We build inspection tools for 300 mm wafers and need the flat XY air bearing stage that carries the wafer chuck under the camera.
Bought-in stages hold up our deliveries, so we want to build our own.

1. Volume: 40 a year. Aim for at most EUR 45,000 each in parts and assembly, and EUR 15,000 in dedicated tooling.
2. Travel: at least 300 mm across and 450 mm front to back.
3. Load: chuck and wafer, 20 kg. The chuck is a flat, round 300 mm plate, held by eight M6 screws at the corners of two squares, 100 and 200 mm. They need 10 mm of thread.
4. Motion with that load, on both axes: 1.2 m/s and 7 m/s². It runs day and night, accelerating or braking for at most a tenth of the time.
5. Position must repeat within ±0.2 µm. Over the whole travel the chuck's height may change by 3 µm at most.
6. Size: at most 1150 mm wide and 1250 mm deep, with the chuck's seat at most 340 mm above the isolators. Mass at most 800 kg.
7. It stands on our three isolators, with M12 screws: two in front, 540 mm apart, and one midway between them, 620 mm behind.
8. Our three-phase drives give 48 V, 4.4 A continuous and 15 A peak per motor.
9. Supplies: dry air at 5.5 bar, at most 40 L/min, and vacuum at 0.75 bar below ambient. Both arrive on G1/4 fittings.
10. Cleanroom at 20 ±1 °C. No oil or grease.
11. If air or vacuum fails at full speed, the stage must stop before its bearings touch. A runaway into the end of travel, at the speed and load of item 4, must be caught without the bearings touching.
12. Flexing cables and hoses must be replaceable on site without disturbing bearings or encoders.

**Design reasoning**

## What 20 kg at 7 m/s² asks of the motors

I budget 14 kg for the carriage and 42 kg for everything that moves front to back, carriage included. Both are estimates, to be weighed. With the chuck that makes 34 and 62 kg.

- Across: 34 × 7 = 238 N peak. A tenth of the time gives 238 × √0.1 = 75 N continuous.
- Front to back: 62 × 7 = 434 N peak, 137 N continuous.

For margin I size the stops for 25 kg of payload.

## Keeping the bridge's sag out of the chuck's height

A bridge spans the stage and runs front to back; a carriage runs along it.

| Choice | Taken | Alternative | Why it loses |
|---|---|---|---|
| Carriage support | Its own puck on the granite, with the table wrapped round the bridge | Carriage riding on the bridge | With 34 kg this bridge (span 692 mm, second moment of area 2.1 × 10⁶ mm⁴) would sag about 16 µm at mid-span and 10 µm with the carriage 150 mm out. That change exceeds the 3 µm allowed |
| Bridge guidance | One rail, right end free | Films against both rails | Aluminium outgrows granite by about 17 µm/m·K. Over 800 mm that is 14 µm per kelvin, more than a 10 µm film |
| Bridge drive | A motor at each end | One motor on the guide rail | 434 N × 0.417 m = 181 N·m of yaw. Even a rigidly fixed guide shoe, preloaded with 980 N, holds only 980 × 0.117 = 115 N·m |
| Bridge material | Milled aluminium | Ceramic beam | Stiffer, but the sag no longer reaches the chuck, so the cost aim decides |

The rails' outer faces are 900 mm apart, on a slab of 960 × 1110 × 175 mm. Connectors and the outer cable loop hang on its right flank.

## Fifty-six small jets and a strong pull

Each 0.1 mm orifice passes about 0.48 L/min at 5.5 bar (choked flow, coefficient 0.8), so 56 take 27 L/min.

- **Puck:** its vacuum pocket, 182 × 180 mm, pulls 0.0326 m² × 75 kPa = 2.4 kN. The chuck's 196 N adds only 8%, so the film hardly changes.
- **Side plates:** they guide on the bridge's flanks. Lapped shoulders 196 mm apart on puck and table set both films, 10 µm each.
- **Guide shoe:** two magnets pull it to the left rail with about 490 N each, to be measured. Together that is 3.3 times the carriage motor's 298 N. Each magnet sits midway between two pads, so its pull bends the shoe little.
- **Flexure:** two crossed necks, 1.5 mm thick, join shoe and bridge. One frees yaw; the other lets the shoe lie flat. Padded bolts stop the yaw after 0.25 mm, or 2 mrad.

## One coil for three motors

An iron-core motor pulls at its track much harder than it pushes, and the films would have to carry that. I take ironless coils in U-shaped magnet tracks. One coil design serves all three places, mirrored on the left.

The wire, 1.12 × 0.78 mm, carries 4.4 / 0.874 = 5.0 A/mm². At about 20 N/A, to be measured, a motor gives 87 N continuous and 298 N at 15 A. The fin is 10 mm thick in a gap of 10.9 mm, which leaves 0.45 mm a side. At 1.2 m/s and 238 N the motor needs about 20 V against its back-EMF and 16 V for resistance, out of 48 V.

## When the air stops or a drive runs away

A pressure or vacuum switch makes the drives brake. The gantry takes longest with the carriage at one end, where a single motor has to brake about 38 kg: 38 × 1.2 / 298 = 0.15 s. Meanwhile a 0.4 L receiver behind a check valve feeds the films. It loses 0.45 / 0.4 = 1.1 bar/s, or about 0.2 bar.

Two dampers at each end of the rails take 100 J together. The loaded gantry brings 45 J, and its motors add 596 N × 13 mm = 8 J. One more such damper at each end of the bridge takes 50 J; the loaded carriage brings 24 J, and its motor adds 298 N × 13 mm = 4 J.

## Leading the lines out through the right rail

The motor track lies on the rail's top, so an arm carries the gantry's six cables and two hoses through an arch in the rail. The arch is 580 mm long, which leaves the arm 2 mm at each end with the dampers fully crushed. Every flexing line ends in a plug, a panel socket or a push-in fitting, within reach once the connector box is open.

## What each piece is made of

At 40 a year and EUR 15,000 for tooling, moulds and casting patterns don't pay. Parts are cut from stock.

| Pieces | Material | Process, and what it asks |
|---|---|---|
| Base | Granite | Sawn, diamond-milled, lapped; threads come in bonded inserts |
| Rails | Steel C45, nickel-plated | Milled, stress-relieved, ground; the guide rail must be magnetic |
| Magnet tracks | Mild steel S235, nickel-plated | Milled, relieved, ground |
| Bridge, feet, shoe, puck, side plates, table | Aluminium 6061-T6, hard anodised | Milled and lapped; long air passages are gun-drilled straight and plugged |
| Motor and cable brackets, head mounts, coil hanger, saddle, striker, cable arm, connector panel, entry plate | Aluminium 6061-T6, hard anodised | Milled |
| Stop arms | Aluminium 7075-T6 | Milled |
| Flexure | Stainless 17-4PH | Milled, hardened, wire-eroded necks |
| Magnet holders | Free-cutting steel | Turned |
| Threaded inserts, damper posts, air jumper | Stainless 303 | Turned |
| Entry grommet | EPDM rubber | Cut from sheet |
| Coils | Copper, FR4 board, cast epoxy on an aluminium bar | Wound, soldered, potted in a jig |
| Trays, lead guard, drop bracket, box cover | Aluminium 5052-H32 | Laser-cut; all but the flat guard are bent |
| Loop clamps | Acetal | Milled |

Bought: magnets, orifices, absolute encoders, dampers, receiver, switches, fittings, connectors and screws.

## Building it round the floating bridge

1. Bond the inserts and bolt down the guide rail.
2. Set the puck on the granite, and lower the finished bridge over it.
3. Float the bridge on air, let it in to the guide rail, and set the magnets' pull.
4. Set the right rail by feeler gauge to the yaw stops at both ends of travel, and bolt it down.
5. Fit the tracks, then slide the gantry coils in from the rear.
6. Clamp the side plates against the puck's shoulders, lay the carriage coil in its track, and fit the table that it hangs from.
7. Fit trays, arm, receiver and harness. Then check free float, tune the drives and map the errors.

## Check against the brief

The model doesn't yet have the changes called for below before release: it still has the shorter bridge, slab and carriage dampers, and it lacks the temperature sensors, the extra switches with their air reserves, and the supporting strip or tighter-bending cables for the carriage's loop.

| Need | Verdict |
|---|---|
| 1 Cost | Not costed: parts, assembly and tooling must be priced before release. The aluminium bridge, the shared coil and cut stock serve it |
| 2 Travel | Met: 350 × 500 mm working, 353 × 524 mm between stops. The longer dampers of item 11 cut this to 300 and 303 mm across |
| 3 Load and chuck | Threads met, 12 mm deep; the cable bracket stays 1 mm below the chuck. Films under load to be tested |
| 4 Motion | Acceleration met on paper: 298 / 34 = 8.8 m/s² across. Front to back it is 596 / 62 = 9.6 m/s² with the carriage centred, but 298 / 38 = 7.8 m/s² with it at one end, where the nearer motor moves 31 + 34 × 175 / 834 = 38 kg. Working only there, that motor needs 84 of its 87 N continuous. On estimated mass and force that isn't shown to be enough: both must be measured before release, and the moving parts lightened if it falls short. Speed to be tested |
| 5 Repeatability, height | Height to be tested. Repeatability missed: 0.4 m from the guide rail, the bridge's growth shifts the carriage 17 × 0.4 = 7 µm per kelvin. The steel rails, which carry the gantry's scales, outgrow the granite by about 5 µm/m·K: up to 5 × 0.25 = 1.3 µm per kelvin at the ends of travel. Before release, sensors on bridge and rails must let the controller correct for their temperature; how well has to be tested. The gantry's clamps already hold 44.4 mm of cables and hoses in 45 mm, so a way out for the leads of the bridge's sensor and of item 11's switches has to be worked out |
| 6 Size, mass | Met: 1031 × 1110 mm over the side box, seat at 303 mm, about 660 kg added up. The longer bridge of item 11 makes this 1131 mm wide and about 720 kg |
| 7 Isolators | Met: M12 inserts underneath, two in front 540 mm apart and one midway, 620 mm behind |
| 8 Drives | Voltage and peak met on paper: with the carriage at one end, 38 × 7 = 266 N takes 13 A and, with cold windings, about 38 V. Continuous current is as open as item 4: 84 / 20 = 4.2 of 4.4 A. Force and heating to be tested |
| 9 Supplies | G1/4 met; 27 L/min worked out, to be tested |
| 10 No oil or grease | Met: the bearings run on air. The carriage stops on elastomer dampers, like those on the rails, because hydraulic shock absorbers hold sealed-in oil. The brief names no cleanroom class: it has to be asked for, and the particles from the flexing lines measured against it |
| 11 Air or vacuum failure | Air lost at the inlet: met on paper, to be tested. Vacuum: to be tested, as it has no reserve. The switches sit at the inlet and don't see a hose kinked behind them, which misses the need. More switches, with small air reserves to be sized, must sit behind the flexing hoses on gantry and carriage before release |
| 11 Runaway | Missed. The energy is absorbed, but stopping 34 kg from 1.2 m/s in 13 mm puts at least 1.9 kN on a guide preloaded with 980 N. Pads land, and the ways need inspection afterwards. Before release the bridge must become 100 mm longer, and the slab as much wider, to make room for dampers with a stroke of 94 mm. That brings the mean to 34 × 1.2² / (2 × 0.094) = 260 N. The puck can run 391 mm between the feet, so it leaves 391 + 100 − 2 × 94 = 303 mm of travel. Their room and peak force, the guide film in a stop to the left, and the side films in any stop have to be worked out. A gantry stop in 13 mm puts the same 1.9 kN on the side films; unless they prove able to carry it, the gantry's dampers must become longer too |
| 12 Line replacement | Met: lines unplug at the moving ends, and their panel sockets come out with them |

Other trade-offs:

- With 25 kg and the carriage centred, the gantry dampers hold up to 1.6 m/s (94 J). With it at one end, the nearer damper reaches its 50 J at about 1.5 m/s. The carriage's own damper also holds up to 1.5 m/s (48 J). Above that, only the drives' overspeed trip protects the stage.
- The carriage's cable loop is laid out on a 55 mm radius but may tighten to about 30 mm in places, which is too tight for long life. A supporting strip must hold the loop open, or cables made for that radius must replace these. Then it needs a flex test.
- One chuck hole opens into the cable recess under the table. The leads pass to either side of it.

design.py (build123d, millimetres) builds the pieces and their assembly, and ends with product, the parts list, where each made piece names the folder of its shop programs. Its other words: bodies: what moves as one, the first standing still; joins: how the copies of a body hold; joints: a tree, each at 0 in the pose drawn; stops: copies that meet at the end of a range; order: each copy with the way it comes from, and how far; show: about six seconds of the product at work; carries: the load of its use; yearly: how many are made in a year; spec: the ratings, loads, sizes and flows of such a product; drives: what moves each axis; tools: tool points with their payload; harnesses: wires and cables with their ends, holds and runs, cut to length. Part 1 of 4:

FILE: design.py
"""Planar XY air bearing stage, 350 x 500 travel: granite slab, gantry on two linear motors, carriage on a third."""

import math

from build123d import *


# Sizes that end in _H are heights over the granite. "side" is -1 on the left and 1 on the right.
UP, DOWN, LEFT, RIGHT, FRONT, BACK = (0, 0, 1), (0, 0, -1), (-1, 0, 0), (1, 0, 0), (0, -1, 0), (0, 1, 0)
BOTH = (-1, 1)
STANDING = (Align.CENTER, Align.CENTER, Align.MIN)
HANGING = (Align.CENTER, Align.CENTER, Align.MAX)

# Screws: ISO 261 pitches, ISO 273 clearance holes, ISO 4762 and ISO 7380 heads (across, high, key)
PITCH = {3: 0.5, 4: 0.7, 5: 0.8, 6: 1, 8: 1.25, 10: 1.5, 12: 1.75}
CLEARANCE = {3: 3.4, 4: 4.5, 5: 5.5, 6: 6.6, 10: 11}
COUNTERBORE = {3: 6, 4: 7.5, 5: 9.5, 6: 11, 10: 18}
CAP_HEAD = {3: (5.5, 3, 2.5), 4: (7, 4, 3), 5: (8.5, 5, 4), 6: (10, 6, 5), 10: (16, 10, 8)}
BUTTON_HEAD = {3: (5.7, 1.65, 2), 4: (7.6, 2.2, 2.5), 5: (9.5, 2.75, 3), 6: (10.5, 3.3, 4)}
NUT = {3: (5.5, 2.4), 8: (13, 6.8)}  # ISO 4032: across, high
PLAIN_WASHER = {3: (7, 0.5, 3.2), 4: (9, 0.8, 4.3)}  # ISO 7089: across, thick, bore
CLINCH_HOLE, CLINCH_STUD_D, CLINCH_STUD_L = 4.2, 3, 15  # M3 self-clinching nut and stud
DOWEL_D, DOWEL_L, DOWEL_SLIP_D, DOWEL_FREE_D = 4, 12, 4.03, 4.1

# Air parts
FILM = 0.01  # air gap of every bearing
RELIEF = 0.5  # depth of vacuum pockets and of the lands between pads
GALLERY_D, PLUG_THREAD, RISER_D = 4.2, 6.5, 4  # the gallery is the core hole of its M5 plug
RESTRICTOR_D, RESTRICTOR_L, RESTRICTOR_SEAT_D, RESTRICTOR_SUNK, ORIFICE_D, FEED_D = 3, 3, 3.05, 0.1, 0.1, 2.5
RING_BORE, RING_CORD, RING_SEAT_D, RING_SEAT_DEPTH = 4.5, 1, 6.8, 0.75
G18, G14 = (9.73, 0.907, 8.8, 7.5), (13.16, 1.337, 11.8, 11)  # ISO 228 G1/8 and G1/4: major, pitch, core, depth
HOSE_D, FITTING_HEX, FITTING_THREAD, FITTING_L, CHECK_VALVE_L, ELBOW_AXIS, ELBOW_REACH = 6, 13, 6, 19, 30, 14, 21

# Slab
BASE_W, BASE_D, BASE_T, BASE_BEVEL = 960, 1110, 175, 2
INSERT_SUNK, INSERT_GLUE, INSERT_BEVEL = 0.5, 0.2, 0.5
INSERT_GROOVES, INSERT_GROOVE_W, INSERT_GROOVE_DEPTH = (0.5, 0.75), 2, 0.8  # at these shares of the length
RAIL_INSERT, MOUNT_INSERT, TRAY_INSERT = (20, 32, 10), (25, 40, 12), (12, 22, 6)  # hole, length, thread
TOP_INSERTS = [(side * 148, 478) for side in BOTH]  # for the transport locks, never for lifting
SUPPORTS = [(-270, -310), (270, -310), (0, 310)]  # three isolator points underneath
LIFT_POINTS = [(i * 400, j * 430) for i in BOTH for j in BOTH]  # underneath: the crate's two lifting bars bolt on here, and take the slings beyond the slab's ends

# Rails
RAIL_IN, RAIL_W, RAIL_H, RAIL_FRONT, RAIL_BEVEL, RAIL_CORNER = 400, 50, 96, -510, 0.5, 1.5
RAIL_X = RAIL_IN + RAIL_W / 2
RAIL_REAR = {-1: 330, 1: 470}
ARCH_FRONT, ARCH_REAR, ARCH_H, ARCH_R = -242, 338, 54, 4  # the cable arm clears each end with the bumpers at full stroke
RAIL_BOLTS = {-1: [-495 + 134 * k for k in range(7)], 1: [-495, -375, -255, 355, 405, 455]}
RAIL_BOLT_SUNK = 11
RAIL_EYES = (-320, 150)  # M8 for lifting eyes, under the track

# Gantry stops. Two bumpers take 100 J, at 5.2 kN each. With the motors pushing, the empty gantry brings 93 J at its full 2 m/s, and the loaded one 94 J at 1.6 m/s.
STOP_Y = {-1: RAIL_BOLTS[-1][0], 1: RAIL_BOLTS[-1][-1]}  # front and rear
STOP_H = {-1: {-1: 51, 1: 51}, 1: {-1: 68, 1: 72}}  # by side and end; the last mortise keeps a floor over the arch
STOP_REACH, STOP_W, STOP_T = 47, 28, 16
TENON_L, TENON_R, TENON_PLAY = 40, 7.5, 0.1  # a rail bolt passes through each tenon
MORTISE, MORTISE_DEPTH = (STOP_T + TENON_PLAY, STOP_W + TENON_PLAY, TENON_R), TENON_L + 0.5
STOP_PIN_D, STOP_PIN_L, STOP_PIN_SUNK = 10, 35, 1.7  # in place of that bolt over the arch; the mortise's floor is unbroken under it
POST_D, POST_L, POST_BEVEL = 22, 6, 0.5
BUMPER_D, BUMPER_END_D, BUMPER_L, BUMPER_BORE, BUMPER_FLOOR = 28, 21, 28, 14, 6

# Carriage stops. One such bumper at each end takes 50 J. With the motor pushing, the empty carriage brings 32 J at its full 2 m/s, and the loaded one 48 J at 1.5 m/s.
CARRIAGE_STOP_Y, CARRIAGE_STOP_H, CARRIAGE_STOP_THREAD = -55, 84, 20  # as near the centre of mass as the track allows, with room to bulge
STRIKER_L, STRIKER_W, STRIKER_HIGH, STRIKER_BEVEL = 215, 22, 30, 1
STRIKER_SCREW_X, STRIKER_SCREW_SUNK, STRIKER_DOWEL_X = 35, 10, 15

# Ironless linear motors: U track, and nine windings over twelve poles
POLE, GANTRY_POLES, BRIDGE_POLES = 17, 44, 32  # a fine pitch, for the rated force at 5 A/mm2
GANTRY_YOKE_L, BRIDGE_YOKE_L = 768, 544
YOKE_W, YOKE_T, YOKE_DEPTH, YOKE_BEVEL = 50, 28, 43.5, 0.25
YOKE_LEG, YOKE_ROOT_R, YOKE_POCKET_R = 4, 1, 8.5  # the legs are pocketed for the magnets
YOKE_END_SLOT, YOKE_END_R = 14, 3
YOKE_SCREW_X, YOKE_SCREW_SUNK, YOKE_THREAD, YOKE_DOWEL_X = 46.5, 3, 7, (YOKE_DEPTH + YOKE_W) / 2
YOKE_JIG_X, YOKE_JIG_D, YOKE_JIG_DEPTH = (5, 35), 3, 1.5
GANTRY_YOKE_SCREWS = [30 * k for k in range(-12, 13)]
GANTRY_YOKE_JIGS = [end * y for end in BOTH for y in (84, 188, 292)]
BRIDGE_YOKE_SCREWS = [end * y for end in BOTH for y in (78, 234)]
GANTRY_YOKE_DOWELS, BRIDGE_YOKE_DOWELS = (-345, 345), (-200, 200)
YOKE_DOWEL_DEPTH, YOKE_DOWEL_SLOT = DOWEL_L / 2 + 1, 8  # the first dowel stands in a hole, the second in a slot along the track
MAGNET_L, MAGNET_W, MAGNET_T, MAGNET_GLUE = 42, 15, 4.5, 0.05
GANTRY_TRACK_Y = -96
COIL_L, COIL_HEAD, COIL_BAR_W, COIL_SETBACK = 198, 18, 15, 20  # setback: from the track's mouth to the bar's back
COIL_CHANNEL, COIL_CHANNEL_R, COIL_WALL = 5, 2.5, 1.2
COIL_BOSSES, COIL_BOSS_PITCH, COIL_BOSS_D, COIL_BOSS_X = 10, 18, 5, 8
FIN_L, FIN_T, FIN_ROOT, FIN_TIP, JIG_PIN_D = 205, 10, 11, 62.5, 2  # its root lies in a rebate of the bar
WINDINGS, WINDING_L, WINDING_W = 9, 50.5, 22.4
WINDING_X, WINDING_PITCH = (FIN_ROOT + FIN_TIP) / 2, 4 * POLE / 3
WINDING_YS = [WINDING_PITCH * (k - (WINDINGS - 1) / 2) for k in range(WINDINGS)]
COIL_BOSS_YS = [COIL_BOSS_PITCH * (k - (COIL_BOSSES - 1) / 2) for k in range(COIL_BOSSES)]
TAIL_D, TAIL_X, TAIL_Y, TAIL_TOP, TAIL_HOLE = 1.4, 12.5, 5.3, 7.2, 1.7  # each winding's two leads rise into the board
BOARD_X, BOARD_END, BOARD_T, BOARD_R, BOARD_BOSS_HOLE = (2, 17.6), -97.6, 1.6, 1.5, 5.6
BOARD_SCREWS, BOARD_SCREW_HOLE, WASHER_D, WASHER_T = (-54, 54), 3.2, 6, 1  # they also earth the bar
BOARD_Z = COIL_HEAD / 2 - COIL_CHANNEL + WASHER_T
BEAD_D, BEAD_L, BEAD_Y, BEAD_LEG_D, BEAD_LEG_Y, BEAD_HOLE = 1.8, 4, WINDING_PITCH / 2, 0.5, 1.25, 0.8  # thermistor beside the middle winding
TAIL_YS = [y + j * TAIL_Y for y in WINDING_YS for j in BOTH]
COIL_SCREWS, COIL_THREAD = (-80, -40, 0, 40, 80), 7.5
NOSE_L, NOSE_TOP, TAB_X, TAB_W = 20, 2, -4.5, 19  # the bar runs on under a tab of the board, which carries the motor's header
HEADER_Y = (COIL_L + NOSE_L) / 2
HEADER_PITCH, HEADER_ROWS, HEADER_PEGS, HEADER_PIN_D, HEADER_PEG_D, HEADER_TAILS = 4.2, (13.9, 19.4), 6.6, 1.8, 3, 2  # Mini-Fit Jr 5569, 2 x 4, from its mouth
HEADER_COLUMNS = [HEADER_PITCH * (k - 1.5) for k in range(4)]
HEADER_PINS = {"U": 1, "V": 2, "W": 3, "T1": 5, "T2": 6, "PE": 7, "SCREEN": 8}
GANTRY_COIL_H = RAIL_H + YOKE_T / 2
RIBBON, RIBBON_COAT, WINDING_DISCS, DISC_TURNS = (1.12, 0.78), 0.08, 8, 12  # flat wire, wide and thick, and what enamel and bond coat add to each
WINDING_T, WINDING_BUILD = WINDING_DISCS * (RIBBON[0] + RIBBON_COAT), DISC_TURNS * (RIBBON[1] + RIBBON_COAT)
BUS_VOLTS, MOTOR_AMPS, PEAK_AMPS, RATED_FORCE, PEAK_FORCE = 48, 4.4, 15, 87, 298
WINDING_OHMS = 0.18

# Encoders
SCALE_W, SCALE_T, SCALE_GUIDE_W, SCALE_GUIDE_T = 8, 0.2, 5, 0.4
GANTRY_SCALE_L, GANTRY_SCALE_H, BRIDGE_SCALE_L, BRIDGE_SCALE_H = 560, 73, 390, 86
HEAD_L, HEAD_W, HEAD_T, HEAD_GAP, HEAD_SCREW = 36, 17, 16, 1, 14
MOUNT_L, MOUNT_T, MOUNT_CLEAR, MOUNT_SCREW_Y, MOUNT_HOLE = 40, 8, 1, 11, 5.5  # the wide holes let each gantry head be set to its scale
CLIP_W, CLIP_T, CLIP_BEND, CLIP_END, CLIP_OPEN = 10, 1.2, 1, 5, 0.2
LEAD_CLIP, STAY_CLIP = (5, 10.5, 4.4), (11, 13.5, 5.3)  # P-clips: bore, its reach from the screw, screw hole
CLIP_Y, CLIP_H, CLIP_TURN = 70, 92, 20  # the screw of the P-clip on each read head's lead

# Bridge
BRIDGE_L, BRIDGE_W, BRIDGE_LOW_H, BRIDGE_TOP_H, BRIDGE_BEVEL = 740, 196, 25, 102, 1
BEAM_T, TROUGH_L, TROUGH_R, TROUGH_H, END_WALL_H = 15, 624, 10, 65, 95
STEP_X, STEP_H = 340, 72
UNDER_POCKETS, UNDER_PITCH, UNDER_L, UNDER_W, UNDER_R, UNDER_DEPTH = 4, 152, 140, 104, 12, 10
BRIDGE_MOUTH_Y = 8  # the middle track opens to the rear
BRIDGE_COIL_H = TROUGH_H + YOKE_T / 2
BRIDGE_GALLERY_H, AIR_Y, VACUUM_Y = 36, 67, -67
FOOT_SCREW_X, FOOT_SCREW_Y, FOOT_SCREW_H, FOOT_DOWEL_Y = 358, 55, 65, 86
WALL_SCREW_X, WALL_SCREW_H, WALL_WELL_D = 330, {-1: 55, 1: 90}, 14

# Motor brackets
BRACKET_L, BRACKET_W, BRACKET_T, BRACKET_FLAT, BRACKET_NOTCH = 195, 40, 47, 20, 46
NOTCH_DEPTH, NOTCH_R = 21, 5.5
BRACKET_SCREWS, BRACKET_SCREW_X, BRACKET_SCREW_SEAT, BRACKET_WEB = (-80, -40, 40, 80), 10, 10, 13
LEDGE_W, LEDGE_Z = 2, GANTRY_COIL_H - COIL_HEAD / 2 - STEP_H  # the coil bar stands on this
MOUNT_HEAD_X, MOUNT_HEAD_Z = RAIL_IN - HEAD_GAP - HEAD_W / 2 - STEP_X, GANTRY_SCALE_H + HEAD_T / 2 - STEP_H
MOUNT_ENDS = (2 * MOUNT_CLEAR, MOUNT_HEAD_X + HEAD_W / 2 - MOUNT_CLEAR)
MOUNT_RISER = (NOTCH_DEPTH + MOUNT_CLEAR, MOUNT_HEAD_X - HEAD_W / 2 - MOUNT_CLEAR)
TUNNEL_HIGH = MOUNT_HEAD_Z + MOUNT_T + MOUNT_CLEAR  # the head mount passes under the bracket

# Feet
FOOT_W, FOOT_REACH, FOOT_BEVEL = 48, 138, 1
FOOT_REAR = 186  # the tail carries hose ports and cable tray
FOOT_X = (BRIDGE_L - FOOT_W) / 2
FOOT_PAD_L, FOOT_POCKET_W, FOOT_POCKET_L, FOOT_JET_Y = 90, 14, 60, 26
FOOT_PAD_Y = FOOT_REACH - FOOT_PAD_L / 2
FOOT_AIR_X, FOOT_AIR_H, FOOT_VACUUM_H, FOOT_LINK_Y, FOOT_LINK_H, FOOT_GAUGE_Y = 15, 7, 14, -127, 7.5, -112
AIR_IN_Y, VACUUM_IN_Y, VACUUM_IN_TURN = 136, 117, 25
AIR_OUT_Y, AIR_OUT_H, VACUUM_OUT_Y = 150, 10, 170

# Guide shoe and flexure on the left end
SHOE_T, SHOE_END_T, SHOE_STEP_Y, SHOE_LOW_H, SHOE_TOP_H, SHOE_BEVEL = 29, 24, 44, 2, 60, 1
SHOE_PADS, SHOE_PAD_L = (30, 100), 36  # each magnet pulls midway between two pads, so the shoe stays flat within 3 microns
SHOE_L, HOLDER_Y = 234, sum(SHOE_PADS) / 2  # its ends keep 2 from the stop arms with the bumpers at full stroke
SHOE_PAD_YS = sorted(j * y for y in SHOE_PADS for j in BOTH)
SHOE_RELIEFS = [(a + SHOE_PAD_L / 2, b - SHOE_PAD_L / 2) for a, b in zip(SHOE_PAD_YS, SHOE_PAD_YS[1:])]
THRUST_H = (SHOE_LOW_H + SHOE_TOP_H) / 2  # pads, magnets and the level neck act at one height
SHOE_JET_Z, SHOE_GALLERY_X, SHOE_LINK_H = 17, 8, 8
HOLDER_D, HOLDER_PITCH, HOLDER_L, HOLDER_GAP = 32, 1.5, 23.5, 0.12  # each pulls 490 N at this gap
HOLDER_BEVEL, HOLDER_HEX, HOLDER_HEX_L, HOLDER_LOCK_L = 1, 10, 5, 12
PRELOAD_D, PRELOAD_T, PRELOAD_GLUE = 25, 7, 0.1
FLEXURE_H, FLEXURE_HIGH, FLEXURE_FLANGE, FLEXURE_WIDE, FLEXURE_NARROW = 40, 28, 8, 84, 26
NECK_L, NECK_T, NECK_PITCH = 4, 1.5, 8
LEVEL_NECK_Z, NARROW_FLANGE_X = THRUST_H - FLEXURE_H, -NECK_PITCH - NECK_L / 2
RECESS_DEPTH = SHOE_T + 2 * FLEXURE_FLANGE + NECK_PITCH + NECK_L - (RAIL_IN - BRIDGE_L / 2)
RECESS_W, RECESS_R, RECESS_H = 96, 5.5, FLEXURE_H + FLEXURE_HIGH / 2  # its roof squares the flexure's wide flange
VAULT_W, VAULT_H = 44, RECESS_H + 1  # and stands clear of all that flexes
FLEXURE_SCREW_Y, FLEXURE_SCREW_Z, FLEXURE_THREAD = 28, 7, 10
SHOE_SCREW_Y, SHOE_SCREW_Z, SHOE_SCREW_SUNK = 7, (-3, 9), 6
SHOE_DOWEL_Y, SHOE_DOWEL_Z, SHOE_DOWEL_OUT = 9.5, sum(SHOE_SCREW_Z) / 2, 5  # two dowels hold the shoe level on the flexure
JUMPER_D, JUMPER_BORE, JUMPER_SEAT_D, JUMPER_SEAT_L, JUMPER_L, JUMPER_RING = 5.8, 2.5, 6, 6, 23, 9
JUMPER_WELL_D, JUMPER_WELL_L, JUMPER_FEED_D = 7, 11, 3
JUMPER_GROOVE_W, JUMPER_BEVEL = 1.5, 0.3

# Yaw stops: two padded bolts face each rail, and land before a fin, a read head or the shoe's back can
YAW_STOP_Y, YAW_STOP_H = {-1: 128, 1: 68}, {-1: 17, 1: 59}  # in the left foot, and in the bridge's right end
YAW_STOP_GAP = 0.25  # 2 mrad of yaw each way; with the shoe pried off, a fin moves 0.35 at most
YAW_STOP_L, YAW_STOP_HEAD, YAW_STOP_PAD, YAW_STOP_THREAD = 30, 10, 3, 12.5
YAW_PAD_D = {-1: 12.5, 1: 8}  # acetal on the guide way; brass on the narrow band between arch and scale

# Carriage
TABLE_W, TABLE_D, TABLE_H, TABLE_T, PUCK_T, CARRIAGE_BEVEL, CARRIAGE_CORNER = 250, 268, 128, 23, 22, 0.4, 1
SIDE_T = (TABLE_D - BRIDGE_W) / 2
TABLE_LOW_H = TABLE_H - TABLE_T
SIDE_HIGH = TABLE_LOW_H - PUCK_T
SIDE_SCREWS, SIDE_SCREW_Y, TABLE_SCREW_SUNK = (-117, 0, 117), 127, 6.5
WINDOW_W, WINDOW_DEPTH, WINDOW_SILL, WINDOW_HIGH, WINDOW_R = 16, 15, 10, 34, 2.5
CHUCK_HOLES = [(i * half, j * half) for half in (50, 100) for i in BOTH for j in BOTH]  # M6 for the chuck, on squares of 100 and 200
LAND_L, LAND_T = 240, 2  # on puck and table: the side plates bear on its lapped edges, which set both guide films
PLATE_DOWEL_D, PLATE_DOWEL_L, PLATE_DOWEL_X, PLATE_DOWEL_Y = 8, 20, 60, 126  # two in each joint hold the plate against that edge
PLATE_SOCKET_D = 8.3  # their holes are reamed in puck and table; in the plates they are bedded in epoxy, so that they don't fight the edge
HANGER_SCREWS, HANGER_SCREW_Y, HANGER_SCREW_SUNK = (-75, -25, 25, 75), 23, 8
HANGER_L, HANGER_FRONT, HANGER_LEG, HANGER_GAP, HANGER_LEDGE, COIL_SCREW_SUNK = 170, 16, 10, 0.5, 3, 4
HANGER_X = -5  # so that the coil's header clears the bridge's end wall with the bumper at full stroke
BRIDGE_TRACK_X = HANGER_X  # the middle track is centred on the fin's travel
HANGER_Y, HANGER_H = BRIDGE_MOUTH_Y + COIL_SETBACK, TABLE_LOW_H - LAND_T
SADDLE_SCREW_X, SADDLE_THREAD_Y = 12.5, 54
SADDLE_W, SADDLE_ENDS, SADDLE_T, SADDLE_SCREW_SUNK = 40, (47, 80), HANGER_H - BRIDGE_SCALE_H - HEAD_T / 2, 3.5
PUCK_POCKET_W, PUCK_POCKET_D, PUCK_POCKET_R = 182, 180, 12
PUCK_AIR_X, PUCK_VACUUM_X, PUCK_LOW_H, PUCK_CROSS_Y, PUCK_CROSS_H = 108, 27.5, 9, 112, 15
PUCK_JET_X, PUCK_JET_Y = 45, 38
SIDE_PAD_L, SIDE_JET_X, SIDE_JET_H, VACUUM_RISER_Y = 80, 21, (42, 84), 119  # four jets to a pad, against the yaw of a carriage stop
RISER_XS = [i * (TABLE_W - SIDE_PAD_L) / 2 + k * SIDE_JET_X for i in BOTH for k in BOTH]
CARRIAGE_AIR_X, CARRIAGE_AIR_H, CARRIAGE_VACUUM_X, CARRIAGE_VACUUM_H = RISER_XS[-1], 94, 104, 76
TABLE_RECESS = [(56, 58), (111.5, 58), (111.5, 142), (74, 142), (74, 119), (56, 119)]  # over the leads
TABLE_RECESS_R, TABLE_RECESS_HIGH = 5.5, 10
LEAD_CLIPS_X, LEAD_CLIP_Y = (72, 97), 109  # the screws of the P-clips that hold the read head's lead and the motor's to either side of a chuck hole, and of the guard under them
GUARD_X, GUARD_Y, GUARD_T, GUARD_R = (59, 110), (79, 116), 1, 4

# Cable bracket and carriage loop
SHELF_LEFT, SHELF_RIGHT, SHELF_REAR, SHELF_H, SHELF_T = -155, 90, 187, 123, 3
SHELF_RIB_W, SHELF_RIB_HIGH, SHELF_LIP, SHELF_LIP_HIGH = 8, 1, 3, 6  # the ribs stay 1 under a chuck that overhangs the table
SHELF_FLANGE, SHELF_FLANGE_T, SHELF_SCREWS, SHELF_SCREW_H, SHELF_THREAD = (-120, 66), 5, (-100, -45, 45), 110, 8.5
LOOP_Y, UPPER_CLAMP_X, TRAY_CLAMPS = 163, 0, (15, 165)
CLAMP, WIDE_CLAMP = (40, 23.5, 16), (62, 45, 27)  # long, window, screw from the middle
CLAMP_W, CLAMP_T, CLAMP_R, CLAMP_GAP = 12, 10, 2, 5  # it squeezes every cable 0.4 and the hoses 1
SHEET, TRAY_L, TRAY_FRONT, TRAY_H, TRAY_LIP_H, TRAY_WALL_H = 2, 596, 138, 3, 18, 42
TRAY_SCREW_H, TRAY_THREAD, TRAY_TIES, TRAY_TIE_H = (12, 20), 9.5, (-250, -125, 0, 125, 250), 30
TRAY_EAR_H, TIE_SLOT, TIE_BRIDGE, SHEET_R = 7.5, (7, 2.5), 10, 2
STAY_X, STAY_H, STAY_HEX, STAY_L, STAY_STUD, STAY_THREAD = 329, {-1: 86, 1: 94}, 8, 70, 8, 10  # the gantry leads are tied to these
STAY_CLIP_TURN = {-1: 22, 1: 12}  # a P-clip on the end of each holds the encoder's conduit beside its plug

# Cable arm through the arch, gantry loop and connector box on the slab's right flank
ARM_Y, ARM_W, ARM_WALL, ARM_LOW_H, ARM_FLOOR_H, ARM_TOP_H, ARM_DUCT_X, ARM_END = 141, 26, 2, 10, 28, 50, 396, 476
ARM_FLANGE_T, ARM_FLANGE_L, ARM_SCREW_Y, ARM_SCREW_H = 10, 64, 25, 18
ARM_BOSS_L, ARM_BOSS_T, ARM_R, DROP_SCREW_H = 20, 12, 8.5, (20, 40)
DUCT_H, ARM_TIE_X, TIE_EYE_D = (ARM_FLOOR_H + ARM_TOP_H) / 2, (ARM_DUCT_X + 12, ARM_END - ARM_BOSS_L - 12), 6
DROP_T, DROP_BEND, DROP_SHELF_Z, DROP_RIM, DROP_STAY_X, DROP_STAY_H = 8, 12, 125, 10, 17, -17
SIDE_TRAY_W, SIDE_TRAY_FRONT, SIDE_TRAY_REAR, SIDE_TRAY_Z, SIDE_TRAY_WALL_Z, SIDE_TRAY_LIP_Z = 70, -420, 480, 5, 56, 21
SIDE_TRAY_SCREWS, SIDE_TRAY_SCREW_Z = (-310, -60, 190, 440), 44
SIDE_LOOP_X, SIDE_CLAMP_Y = (BASE_W + SIDE_TRAY_W) / 2, 160
BOX_W, BOX_L, BOX_HIGH, BOX_WALL, COVER_T = SIDE_TRAY_W - 2 * SHEET, 130, 106, 8, 1.5
GROMMET_T, TOE_L, TOE_T, TOE_SCREW_Y = 2, 12, 4, 15
MANIFOLD_L, MANIFOLD_HIGH, BOX_SCREW_X, PANEL_SCREW_Y, COVER_SCREW_Z = 42, 28, 28, 17.5, 52
AIR_PORT_Z, VACUUM_PORT_X, VACUUM_PORT_Z, SWITCH_Y = 17, 21, 10, 24
INLETS = [(0, AIR_PORT_Z), (VACUUM_PORT_X, VACUUM_PORT_Z)]
SOCKET_X, SOCKET_Z, SWITCH_SOCKET_Z = 18, (41, 66, 91), 78.5
M12_SOCKET, M8_SOCKET = (16, 1.5, 18, 12), (10, 0.75, 12, 8)  # IEC 61076: panel thread, pitch, hexagon, coupling
SOCKET_HOLE, SOCKET_HEX_L, SOCKET_NOSE, SOCKET_TAIL, SOCKET_SHELL, SWITCH_L = 16.5, 4, 15, 14, 24, 40
EARTH_Z = (SOCKET_Z[0] + SOCKET_Z[1]) / 2  # the tool's earth strap; the panel is left bare under it and under each socket
CABLE_D = 5.4  # motor and encoder cables alike, so that one clamp grips them all

# Air receiver, 0.4 L, behind the check valve and over the side tray
RECEIVER_D, RECEIVER_L, RECEIVER_WALL, RECEIVER_R, RECEIVER_NECK_D, RECEIVER_NECK_L = 52, 240, 1, 12, 19, 10
RECEIVER_Y, RECEIVER_Z, RECEIVER_FEET, RECEIVER_FOOT_W, RECEIVER_SCREW_Z = -70, 60, (-75, 75), 16, 98

GANTRY_Y, CARRIAGE_X = -98, -10
GANTRY_RANGE = [STOP_Y[end] - end * (STOP_T / 2 + POST_L + BUMPER_L + BRIDGE_W / 2) - GANTRY_Y for end in BOTH]
CARRIAGE_RANGE = [end * (TROUGH_L / 2 - BUMPER_L - STRIKER_L / 2) - CARRIAGE_X for end in BOTH]
GANTRY_SCALE_Y = GANTRY_Y + sum(GANTRY_RANGE) / 2
DROP_CLAMP_Y = SIDE_CLAMP_Y - GANTRY_Y

# Plugged galleries (mouth, way, length) and orifices (place, depth to the gallery) of the bearing pieces
PUCK_GALLERIES = [
    *[((i * PUCK_AIR_X, -TABLE_D / 2, PUCK_LOW_H), BACK, TABLE_D / 2 + PUCK_CROSS_Y + 3) for i in BOTH],
    *[((i * PUCK_VACUUM_X, -TABLE_D / 2, PUCK_LOW_H), BACK, TABLE_D / 2 + VACUUM_RISER_Y + 3) for i in BOTH],
    *[((-TABLE_W / 2, j * PUCK_CROSS_Y, PUCK_CROSS_H), RIGHT, TABLE_W / 2 + PUCK_AIR_X + 3) for j in BOTH],
]
PUCK_JETS = [
    *[((i * x, j * PUCK_CROSS_Y, 0), PUCK_CROSS_H) for x in (PUCK_JET_X, PUCK_AIR_X) for i in BOTH for j in BOTH],
    *[((i * PUCK_AIR_X, j * PUCK_JET_Y, 0), PUCK_LOW_H) for i in BOTH for j in BOTH],
]
SIDE_RISER_Y, SIDE_VACUUM_Y = PUCK_CROSS_Y - BRIDGE_W / 2, VACUUM_RISER_Y - BRIDGE_W / 2
SIDE_JETS = [((x, 0, h - PUCK_T), SIDE_RISER_Y) for x in RISER_XS for h in SIDE_JET_H]
SIDE_RISERS = [((x, SIDE_RISER_Y, 0), CARRIAGE_AIR_H - PUCK_T + 3) for x in RISER_XS]
VACUUM_RISER = ((PUCK_VACUUM_X, SIDE_VACUUM_Y, 0), CARRIAGE_VACUUM_H - PUCK_T + 3)
REAR_GALLERIES = [((TABLE_W / 2, SIDE_VACUUM_Y, CARRIAGE_VACUUM_H - PUCK_T), LEFT, TABLE_W / 2 - PUCK_VACUUM_X + 3)]
PUCK_PORTS = [*[(x, j * PUCK_CROSS_Y, PUCK_T) for x in RISER_XS for j in BOTH], (PUCK_VACUUM_X, VACUUM_RISER_Y, PUCK_T)]
FOOT_GALLERIES = {
    side: [
        ((-side * FOOT_AIR_X, -FOOT_REACH, FOOT_AIR_H), BACK, FOOT_REACH + AIR_OUT_Y + 3),
        ((side * FOOT_AIR_X, -FOOT_REACH, FOOT_AIR_H), BACK, FOOT_REACH + FOOT_PAD_Y + FOOT_JET_Y + 3),
        ((0, -FOOT_REACH, FOOT_VACUUM_H), BACK, FOOT_REACH + VACUUM_OUT_Y + 3),
        ((-side * FOOT_W / 2, FOOT_LINK_Y, FOOT_LINK_H), (side, 0, 0), FOOT_W / 2 + FOOT_AIR_X + 3),
        ((-side * FOOT_W / 2, FOOT_GAUGE_Y, FOOT_VACUUM_H), (side, 0, 0), FOOT_W / 2 + 3),
    ]
    for side in BOTH
}
FOOT_JETS = [((i * FOOT_AIR_X, j * FOOT_PAD_Y + k * FOOT_JET_Y, 0), FOOT_AIR_H) for i in BOTH for j in BOTH for k in BOTH]
FOOT_PORTS = {side: [(-side * FOOT_AIR_X, AIR_Y, BRIDGE_LOW_H), (0, VACUUM_Y, BRIDGE_LOW_H)] for side in BOTH}
SHOE_GALLERIES = [
    *[((SHOE_GALLERY_X, y, SHOE_TOP_H), DOWN, SHOE_TOP_H - SHOE_LINK_H + 1) for y in SHOE_PAD_YS],
    ((SHOE_GALLERY_X, SHOE_L / 2, SHOE_LINK_H), FRONT, SHOE_L / 2 + SHOE_PADS[1] + 3),
]
SHOE_JETS = [((0, y, THRUST_H + k * SHOE_JET_Z), SHOE_GALLERY_X) for y in SHOE_PAD_YS for k in (-1, 0, 1)]
BRIDGE_PLUGS = [((side * BRIDGE_L / 2, y, BRIDGE_GALLERY_H), (-side, 0, 0), BRIDGE_L / 2 + 1) for side in BOTH for y in (AIR_Y, VACUUM_Y)]
PANEL_GALLERIES = [((-BOX_W / 2, SWITCH_Y, VACUUM_PORT_Z), RIGHT, BOX_W / 2 + VACUUM_PORT_X + 3)]


# ---- Features that many pieces share. Most work on the open BuildPart.


def facing(point, way):
    """A place whose z axis points along way."""
    return Location(Plane(point, z_dir=way))


def block(xs, ys, zs, mode=Mode.ADD):
    with Locations((sum(xs) / 2, sum(ys) / 2, sum(zs) / 2)):
        Box(abs(xs[1] - xs[0]), abs(ys[1] - ys[0]), abs(zs[1] - zs[0]), mode=mode)


def step_drill(*steps):
    """The room of a stepped hole along +z, from (diameter, depth) of each step, the widest first."""
    corners, z = [(0, 0, 0)], 0
    for d, depth in steps:
        corners += [(d / 2, 0, z), (d / 2, 0, depth)]
        z = depth
    return Solid.revolve(Face(Wire.make_polygon([*corners, (0, 0, z)])), 360, Axis.Z)


def stepped(mouths, way, *steps):
    with Locations(*[facing(mouth, way) for mouth in mouths]):
        add(step_drill(*steps), mode=Mode.SUBTRACT)


def drilled(mouths, way, d, depth):
    stepped(mouths, way, (d, depth))


def tapped(mouths, way, size, depth):
    """The core hole goes three pitches past the thread."""
    stepped(mouths, way, (size, depth), (size - PITCH[size], depth + 3 * PITCH[size]))


def counterbored(mouths, way, size, sunk, through):
    stepped(mouths, way, (COUNTERBORE[size], sunk), (CLEARANCE[size], through))


def pipe_port(mouth, way, thread, reach):
    major, pitch, core, depth = thread
    stepped([mouth], way, (major, depth), (core, depth + 3), (GALLERY_D, reach))


def galleries(rows):
    add([facing(mouth, way) * step_drill((5, PLUG_THREAD), (GALLERY_D, length)) for mouth, way, length in rows], mode=Mode.SUBTRACT)


def restrictor_seats(jets, way):
    add([facing(mouth, way) * step_drill((RESTRICTOR_SEAT_D, RESTRICTOR_L + RESTRICTOR_SUNK), (FEED_D, depth)) for mouth, depth in jets], mode=Mode.SUBTRACT)


def sealed_ports(mouths, depth):
    """O-ring seats, each with a riser down to its gallery."""
    stepped(mouths, DOWN, (RING_SEAT_D, RING_SEAT_DEPTH), (RISER_D, depth))


def hexagon(across, z=0):
    with BuildSketch(Plane.XY.offset(z)) as outline:
        RegularPolygon(across / 2, 6, major_radius=False)
    return outline.sketch


def folded(plane, corners, thickness, radius=None):
    """The section of a sheet along its middle line, bent at that inside radius, or at one thickness."""
    with BuildSketch(plane) as section:
        with BuildLine():
            FilletPolyline(*corners, radius=(radius or thickness) + thickness / 2)
        trace(line_width=thickness)
    return section.sketch


def corners_of(sheet, axis, thickness):
    """The edges that cross the sheet's thickness along that axis."""
    return sheet.edges().filter_by(axis).filter_by(lambda edge: abs(edge.length - thickness) < 0.01)


def each(places, piece):
    return [place * piece for place in places]


# ---- Slab, rails and stops

SIDE_TRAY_HOLES = [(BASE_W / 2, y, SIDE_TRAY_SCREW_Z) for y in SIDE_TRAY_SCREWS]
RECEIVER_HOLES = [(BASE_W / 2, RECEIVER_Y + y, RECEIVER_SCREW_Z) for y in RECEIVER_FEET]
INSERT_HOLES = {
    RAIL_INSERT: [((side * RAIL_X, y, BASE_T), DOWN) for side in BOTH for y in RAIL_BOLTS[side]],
    MOUNT_INSERT: [*[((x, y, BASE_T), DOWN) for x, y in TOP_INSERTS], *[((x, y, 0), UP) for x, y in SUPPORTS + LIFT_POINTS]],
    TRAY_INSERT: [(mouth, LEFT) for mouth in SIDE_TRAY_HOLES + RECEIVER_HOLES],
}


def make_base():
    with BuildPart() as base:
        Box(BASE_W, BASE_D, BASE_T, align=STANDING)
        chamfer(base.edges(), BASE_BEVEL)
        for (hole, length, size), places in INSERT_HOLES.items():
            for mouth, way in places:
                drilled([mouth], way, hole, length + INSERT_SUNK)
    return base.part


def granite_insert(hole, length, size):
    """Mouth at z = 0. Two grooves key it into the epoxy."""
    radius = (hole - INSERT_GLUE) / 2
    with BuildPart() as insert:
        Cylinder(radius, length, align=STANDING)
        chamfer(insert.edges().filter_by(GeomType.CIRCLE), INSERT_BEVEL)
        with BuildSketch(Plane.XZ):
            with Locations(*[(radius, share * length) for share in INSERT_GROOVES]):
                Rectangle(2 * INSERT_GROOVE_DEPTH, INSERT_GROOVE_W)
        revolve(axis=Axis.Z, mode=Mode.SUBTRACT)
        tapped([(0, 0, 0)], UP, size, 2 * size)
    return insert.part


def make_rail_insert():
    return granite_insert(*RAIL_INSERT)


def make_mounting_insert():
    return granite_insert(*MOUNT_INSERT)


def make_tray_insert():
    return granite_insert(*TRAY_INSERT)


def rail(side):
    inner = -side * RAIL_W / 2
    with BuildPart() as bar:
        block((-RAIL_W / 2, RAIL_W / 2), (RAIL_FRONT, RAIL_REAR[side]), (0, RAIL_H))
        chamfer(bar.edges().filter_by(Axis.Z), RAIL_CORNER)
        chamfer(bar.edges().group_by(Axis.Z)[-1], RAIL_BEVEL)
        if side > 0:  # the cable arm runs in this arch
            with BuildSketch(Plane.YZ):
                with Locations(((ARCH_FRONT + ARCH_REAR) / 2, 0)):
                    RectangleRounded(ARCH_REAR - ARCH_FRONT, 2 * ARCH_H, ARCH_R)
            extrude(amount=RAIL_W, both=True, mode=Mode.SUBTRACT)
            drilled([(0, STOP_Y[1], RAIL_H)], DOWN, STOP_PIN_D, RAIL_H - STOP_H[side][1])
        counterbored([(0, y, RAIL_H) for y in RAIL_BOLTS[side]], DOWN, 10, RAIL_BOLT_SUNK, RAIL_H)
        tapped([(0, y, RAIL_H) for y in RAIL_EYES], DOWN, 8, 16)
        tapped([(inner + side * YOKE_SCREW_X, GANTRY_TRACK_Y + y, RAIL_H) for y in GANTRY_YOKE_SCREWS], DOWN, 3, YOKE_THREAD)
        drilled([(inner + side * YOKE_DOWEL_X, GANTRY_TRACK_Y + y, RAIL_H) for y in GANTRY_YOKE_DOWELS], DOWN, DOWEL_D, DOWEL_L / 2)
        with BuildSketch(Plane.YZ.offset(inner)):  # mortises of the stop arms
            with Locations(*[(STOP_Y[end], STOP_H[side][end]) for end in BOTH]):
                RectangleRounded(*MORTISE)
        extrude(amount=side * MORTISE_DEPTH, mode=Mode.SUBTRACT)
    return bar.part


def make_guide_rail():
    return rail(-1)


def make_arch_rail():
    return rail(1)


def make_stop_arm():
    """The rail's face is x = 0; the arm reaches along +x, and its long tenon takes the blow on its flanks."""
    with BuildPart() as arm:
        with BuildSketch(Plane.XZ):
            with Locations((STOP_REACH, 0)):
                Rectangle(STOP_REACH, STOP_W, align=(Align.MAX, Align.CENTER))
                Circle(STOP_W / 2)
        extrude(amount=STOP_T / 2, both=True)
        with BuildSketch(Plane.YZ):
            RectangleRounded(STOP_T, STOP_W, TENON_R)
        extrude(amount=-TENON_L)
        drilled([(-RAIL_W / 2, 0, STOP_W / 2)], DOWN, CLEARANCE[10], STOP_W)
        drilled([(STOP_REACH, -STOP_T / 2, 0)], BACK, 6, STOP_T)
    return arm.part


def make_bumper_post():
    with BuildPart() as post:
        Cylinder(POST_D / 2, POST_L, align=STANDING)
        chamfer(post.edges().filter_by(GeomType.CIRCLE), POST_BEVEL)
        Hole(CLEARANCE[6] / 2)
    return post.part


# ---- Linear motors


def yoke(length, poles, screws, jigs, dowels):
    """Mouth on x = 0, spine toward +x, length along y."""
    with BuildPart() as channel:
        Box(YOKE_W, length, YOKE_T, align=(Align.MIN, Align.CENTER, Align.MIN))
        chamfer(channel.edges().group_by(Axis.Z)[-1], YOKE_BEVEL)
        with BuildSketch(Plane.YZ):
            with Locations((0, YOKE_T / 2)):
                RectangleRounded(poles * POLE + 2 * YOKE_POCKET_R, YOKE_T - 2 * YOKE_LEG, YOKE_POCKET_R)
        extrude(amount=YOKE_DEPTH, mode=Mode.SUBTRACT)
        fillet(channel.edges().filter_by_position(Axis.X, YOKE_DEPTH - 1, YOKE_DEPTH + 1).filter_by(Axis.Z, reverse=True), YOKE_ROOT_R)
        counterbored([(YOKE_SCREW_X, y, YOKE_T) for y in screws], DOWN, 3, YOKE_SCREW_SUNK, YOKE_T)
        drilled([(x, y, YOKE_T) for x in YOKE_JIG_X for y in jigs], DOWN, YOKE_JIG_D, YOKE_JIG_DEPTH)  # for the pins of the comb that spaces the magnets
        drilled([(YOKE_DOWEL_X, dowels[0], 0)], UP, DOWEL_FREE_D, YOKE_DOWEL_DEPTH)
        with BuildSketch():
            with Locations((YOKE_DOWEL_X, dowels[1])):
                SlotOverall(YOKE_DOWEL_SLOT, DOWEL_FREE_D, rotation=90)
        extrude(amount=YOKE_DOWEL_DEPTH, mode=Mode.SUBTRACT)
    return channel.part


def make_gantry_yoke():
    """The pocket stops short of both ends; a slot there lets the fin in."""
    pocketed = yoke(GANTRY_YOKE_L, GANTRY_POLES, GANTRY_YOKE_SCREWS, GANTRY_YOKE_JIGS, GANTRY_YOKE_DOWELS)
    with BuildPart() as channel:
        add(pocketed)
        with BuildSketch(Plane.XZ):
            with Locations((0, YOKE_T / 2)):
                RectangleRounded(2 * YOKE_DEPTH, YOKE_END_SLOT, YOKE_END_R)
        extrude(amount=GANTRY_YOKE_L / 2, both=True, mode=Mode.SUBTRACT)
    return channel.part


def make_bridge_yoke():
    return yoke(BRIDGE_YOKE_L, BRIDGE_POLES, BRIDGE_YOKE_SCREWS, BRIDGE_YOKE_SCREWS, BRIDGE_YOKE_DOWELS)


def magnet_places(poles):
    """Lower row, then upper row. Neighbours alternate in polarity."""
    return [Pos(MAGNET_L / 2, POLE * (k - (poles - 1) / 2), z) for z in (YOKE_LEG + MAGNET_GLUE, YOKE_T - YOKE_LEG - MAGNET_GLUE - MAGNET_T) for k in range(poles)]


def coil_channel(hand):
    """The room on top of the bar in which the board lies, open toward the header; its bosses key the potting."""
    with BuildSketch(Plane.XY.offset(COIL_HEAD / 2)) as channel:
        with Locations((COIL_BAR_W, hand * NOSE_L / 2)):
            RectangleRounded(2 * (COIL_BAR_W - COIL_WALL), COIL_L + NOSE_L - 2 * COIL_WALL, COIL_CHANNEL_R)
        Rectangle(2 * COIL_BAR_W, COIL_L, mode=Mode.INTERSECT)
        with Locations(*[(COIL_BOSS_X, y) for y in COIL_BOSS_YS]):
            Circle(COIL_BOSS_D / 2, mode=Mode.SUBTRACT)
    return channel.sketch


def nose_span(hand):
    return hand * COIL_L / 2, hand * (COIL_L / 2 + NOSE_L)


def rebate_span(hand):
    return -hand * COIL_L / 2, hand * (COIL_L / 2 + NOSE_L)

def coil_bar(hand):
    """Mounting face on x = 0, fin toward +x. The header is at +y if hand is 1, and at -y in the left motor's mirror image."""
    with BuildPart() as bar:
        Box(COIL_BAR_W, COIL_L, COIL_HEAD, align=(Align.MIN, Align.CENTER, Align.CENTER))
        block((0, COIL_BAR_W), nose_span(hand), (-COIL_HEAD / 2, NOSE_TOP))
        extrude(coil_channel(hand), -COIL_CHANNEL, mode=Mode.SUBTRACT)
        block((FIN_ROOT, COIL_BAR_W), rebate_span(hand), (-FIN_T / 2, COIL_HEAD / 2), Mode.SUBTRACT)
        tapped([(0, y, 0) for y in COIL_SCREWS], RIGHT, 4, COIL_THREAD)
        tapped([(COIL_BOSS_X, y, BOARD_Z - WASHER_T) for y in BOARD_SCREWS], DOWN, 3, 7)
    return bar.part


def make_left_coil_bar():
    return coil_bar(-1)


def make_coil_bar():
    return coil_bar(1)


def board_outline(hand):
    near, far = HEADER_Y - TAB_W / 2, HEADER_Y + TAB_W / 2
    corners = [(BOARD_X[0], BOARD_END), (BOARD_X[1], BOARD_END), (BOARD_X[1], far), (TAB_X, far), (TAB_X, near), (BOARD_X[0], near)]
    return [(x, hand * y) for x, y in corners][::hand]


def header_holes(hand, top, depth):
    drilled([(TAB_X + row, hand * HEADER_Y + y, top) for row in HEADER_ROWS for y in HEADER_COLUMNS], DOWN, HEADER_PIN_D, depth)
    drilled([(TAB_X + HEADER_PEGS, hand * HEADER_Y + k * HEADER_COLUMNS[-1], top) for k in BOTH], DOWN, HEADER_PEG_D, depth)


def solder_holes(z):
    drilled([(TAIL_X, y, z) for y in TAIL_YS], UP, TAIL_HOLE, BOARD_T)
    drilled([(TAIL_X, BEAD_Y + j * BEAD_LEG_Y, z) for j in BOTH], UP, BEAD_HOLE, BOARD_T)


def coil_board(hand):
    """Joins every third winding in series and the three phases in a star, and leads them to the header."""
    with BuildPart() as board:
        with BuildSketch() as outline:
            Polygon(*board_outline(hand), align=None)
            fillet(outline.vertices(), BOARD_R)
        extrude(amount=BOARD_T)
        drilled([(COIL_BOSS_X, y, 0) for y in COIL_BOSS_YS], UP, BOARD_BOSS_HOLE, BOARD_T)
        drilled([(COIL_BOSS_X, y, 0) for y in BOARD_SCREWS], UP, BOARD_SCREW_HOLE, BOARD_T)
        solder_holes(0)
        header_holes(hand, BOARD_T, BOARD_T)
    return board.part


def make_left_coil_board():
    return coil_board(-1)


def make_coil_board():
    return coil_board(1)


def make_winding():
    """Four double discs of flat wire, joined at the rim, so that start and finish both lie outside."""
    with BuildPart() as winding:
        with BuildSketch():
            SlotOverall(WINDING_L, WINDING_W)
            SlotOverall(WINDING_L - 2 * WINDING_BUILD, WINDING_W - 2 * WINDING_BUILD, mode=Mode.SUBTRACT)
        extrude(amount=WINDING_T / 2, both=True)
        with Locations(*[(TAIL_X - WINDING_X, j * TAIL_Y, -WINDING_T / 2) for j in BOTH]):  # leads welded to start and finish
            Cylinder(TAIL_D / 2, WINDING_T / 2 + TAIL_TOP, align=STANDING)
    return winding.part


WINDING_PLACES = [Pos(WINDING_X, y, 0) for y in WINDING_YS]
BOARD_PLACE, THERMISTOR_PLACE = Pos(0, 0, BOARD_Z), Pos(TAIL_X, BEAD_Y, 0)
WASHER_PLACES = [Pos(COIL_BOSS_X, y, BOARD_Z - WASHER_T) for y in BOARD_SCREWS]
BOARD_SCREW_PLACES = [Pos(COIL_BOSS_X, y, BOARD_Z + BOARD_T) for y in BOARD_SCREWS]


def potted_parts(hand):
    """What the epoxy is poured round, each in its place on the bar."""
    return {
        "winding": each(WINDING_PLACES, make_winding()),
        "board": [BOARD_PLACE * coil_board(hand)],
        "thermistor": [THERMISTOR_PLACE * make_thermistor()],
        "washer": each(WASHER_PLACES, make_washer()),
        "screw": each(BOARD_SCREW_PLACES, make_button_screw(3, 8)),
    }


def coil_potting(hand):
    inserts = sum(potted_parts(hand).values(), [])
    with BuildPart() as potting:
        block((COIL_BAR_W, COIL_HEAD), (-COIL_L / 2, COIL_L / 2), (-COIL_HEAD / 2, COIL_HEAD / 2))
        block((FIN_ROOT, COIL_BAR_W), (-COIL_L / 2, COIL_L / 2), (-FIN_T / 2, COIL_HEAD / 2))
        block((FIN_ROOT, COIL_BAR_W), nose_span(hand), (-FIN_T / 2, NOSE_TOP))
        block((FIN_ROOT, FIN_TIP), (-FIN_L / 2, FIN_L / 2), (-FIN_T / 2, FIN_T / 2))
        block((0, COIL_HEAD), nose_span(hand), (NOSE_TOP, BOARD_Z))  # beds the tab, and covers the header's solder joints
        extrude(coil_channel(hand), -COIL_CHANNEL)
        header_holes(hand, BOARD_Z, HEADER_TAILS)
        drilled([place.position for place in WASHER_PLACES], UP, BOARD_SCREW_HOLE, WASHER_T + BOARD_T)
        solder_holes(BOARD_Z)
        add(inserts, mode=Mode.SUBTRACT)
        with Locations(*WINDING_PLACES):
            with GridLocations(0, WINDING_W - WINDING_BUILD, 1, 2):  # left by the pins that hold each winding in the potting jig
                Hole(JIG_PIN_D / 2)
    return potting.part


def make_left_coil_potting():
    return coil_potting(-1)


def make_coil_potting():
    return coil_potting(1)


# ---- Gantry

FLEXURE_HOLES = [(RECESS_DEPTH - BRIDGE_L / 2, j * FLEXURE_SCREW_Y, FLEXURE_H + k * FLEXURE_SCREW_Z) for j in BOTH for k in BOTH]
YAW_STOP_HOLES = {side: [(side * BRIDGE_L / 2, j * YAW_STOP_Y[side], YAW_STOP_H[side]) for j in BOTH] for side in BOTH}


def make_bridge():
    """Origin on the granite, under its middle."""
    half, flank = BRIDGE_L / 2, BRIDGE_W / 2 - FILM
    with BuildPart() as bridge:
        block((-half, half), (-flank, flank), (BRIDGE_LOW_H, BRIDGE_TOP_H))
        chamfer(bridge.edges().filter_by(Axis.X).group_by(Axis.Z)[-1], BRIDGE_BEVEL)
        block((-half, half), (BEAM_T - BRIDGE_W / 2, BRIDGE_W / 2 - BEAM_T), (END_WALL_H, BRIDGE_TOP_H), Mode.SUBTRACT)
        with BuildSketch(Plane.XY.offset(TROUGH_H)):
            RectangleRounded(TROUGH_L, BRIDGE_W - 2 * BEAM_T, TROUGH_R)
        extrude(amount=END_WALL_H - TROUGH_H, mode=Mode.SUBTRACT)
        with BuildSketch(Plane.XY.offset(BRIDGE_LOW_H)):
            with GridLocations(UNDER_PITCH, 0, UNDER_POCKETS, 1):
                RectangleRounded(UNDER_L, UNDER_W, UNDER_R)
        extrude(amount=UNDER_DEPTH, mode=Mode.SUBTRACT)
        for side in BOTH:
            block((side * STEP_X, side * half), (-BRIDGE_W, BRIDGE_W), (STEP_H, BRIDGE_TOP_H), Mode.SUBTRACT)  # seat and shoulder of the motor bracket
            tapped([(side * (STEP_X + BRACKET_SCREW_X), y, STEP_H) for y in BRACKET_SCREWS], DOWN, 6, 12)
            tapped([(side * (STEP_X + BRACKET_SCREW_X), j * MOUNT_SCREW_Y, STEP_H) for j in BOTH], DOWN, 4, 9)
            tapped([(side * TROUGH_L / 2, CARRIAGE_STOP_Y, CARRIAGE_STOP_H)], (side, 0, 0), 6, CARRIAGE_STOP_THREAD)
            counterbored([(side * FOOT_SCREW_X, j * FOOT_SCREW_Y, STEP_H) for j in BOTH], DOWN, 6, STEP_H - FOOT_SCREW_H, STEP_H)
            drilled([(side * FOOT_SCREW_X, j * FOOT_DOWEL_Y, BRIDGE_LOW_H) for j in BOTH], UP, DOWEL_SLIP_D, DOWEL_L / 2 + 1)
            drilled([(side * WALL_SCREW_X, 0, END_WALL_H)], DOWN, CLEARANCE[6], END_WALL_H)
            drilled([(side * WALL_SCREW_X, 0, END_WALL_H)], DOWN, WALL_WELL_D, END_WALL_H - WALL_SCREW_H[side])
            tapped([(side * STAY_X, flank, STAY_H[side])], FRONT, 5, 9.5)
            drilled([(side * FOOT_X + x, y, z) for x, y, z in FOOT_PORTS[side]], UP, RISER_D, BRIDGE_GALLERY_H - BRIDGE_LOW_H)
        tapped([(BRIDGE_TRACK_X + x, BRIDGE_MOUTH_Y - YOKE_SCREW_X, TROUGH_H) for x in BRIDGE_YOKE_SCREWS], DOWN, 3, YOKE_THREAD)
        drilled([(BRIDGE_TRACK_X + x, BRIDGE_MOUTH_Y - YOKE_DOWEL_X, TROUGH_H) for x in BRIDGE_YOKE_DOWELS], DOWN, DOWEL_D, DOWEL_L / 2)
        # Air and vacuum galleries, gun-drilled from both ends
        galleries(BRIDGE_PLUGS)
        # Recess of the flexure, open below
        for depth, width, roof in ((RECESS_DEPTH, RECESS_W, RECESS_H), (RECESS_DEPTH - FLEXURE_FLANGE, VAULT_W, VAULT_H)):
            with BuildSketch(Plane.XY.offset(BRIDGE_LOW_H)):
                with Locations((-half, 0)):
                    RectangleRounded(2 * depth, width, RECESS_R)
            extrude(amount=roof - BRIDGE_LOW_H, mode=Mode.SUBTRACT)
        tapped(FLEXURE_HOLES, RIGHT, 5, FLEXURE_THREAD)
        tapped(YAW_STOP_HOLES[1], LEFT, 8, YAW_STOP_THREAD)
    return bridge.part
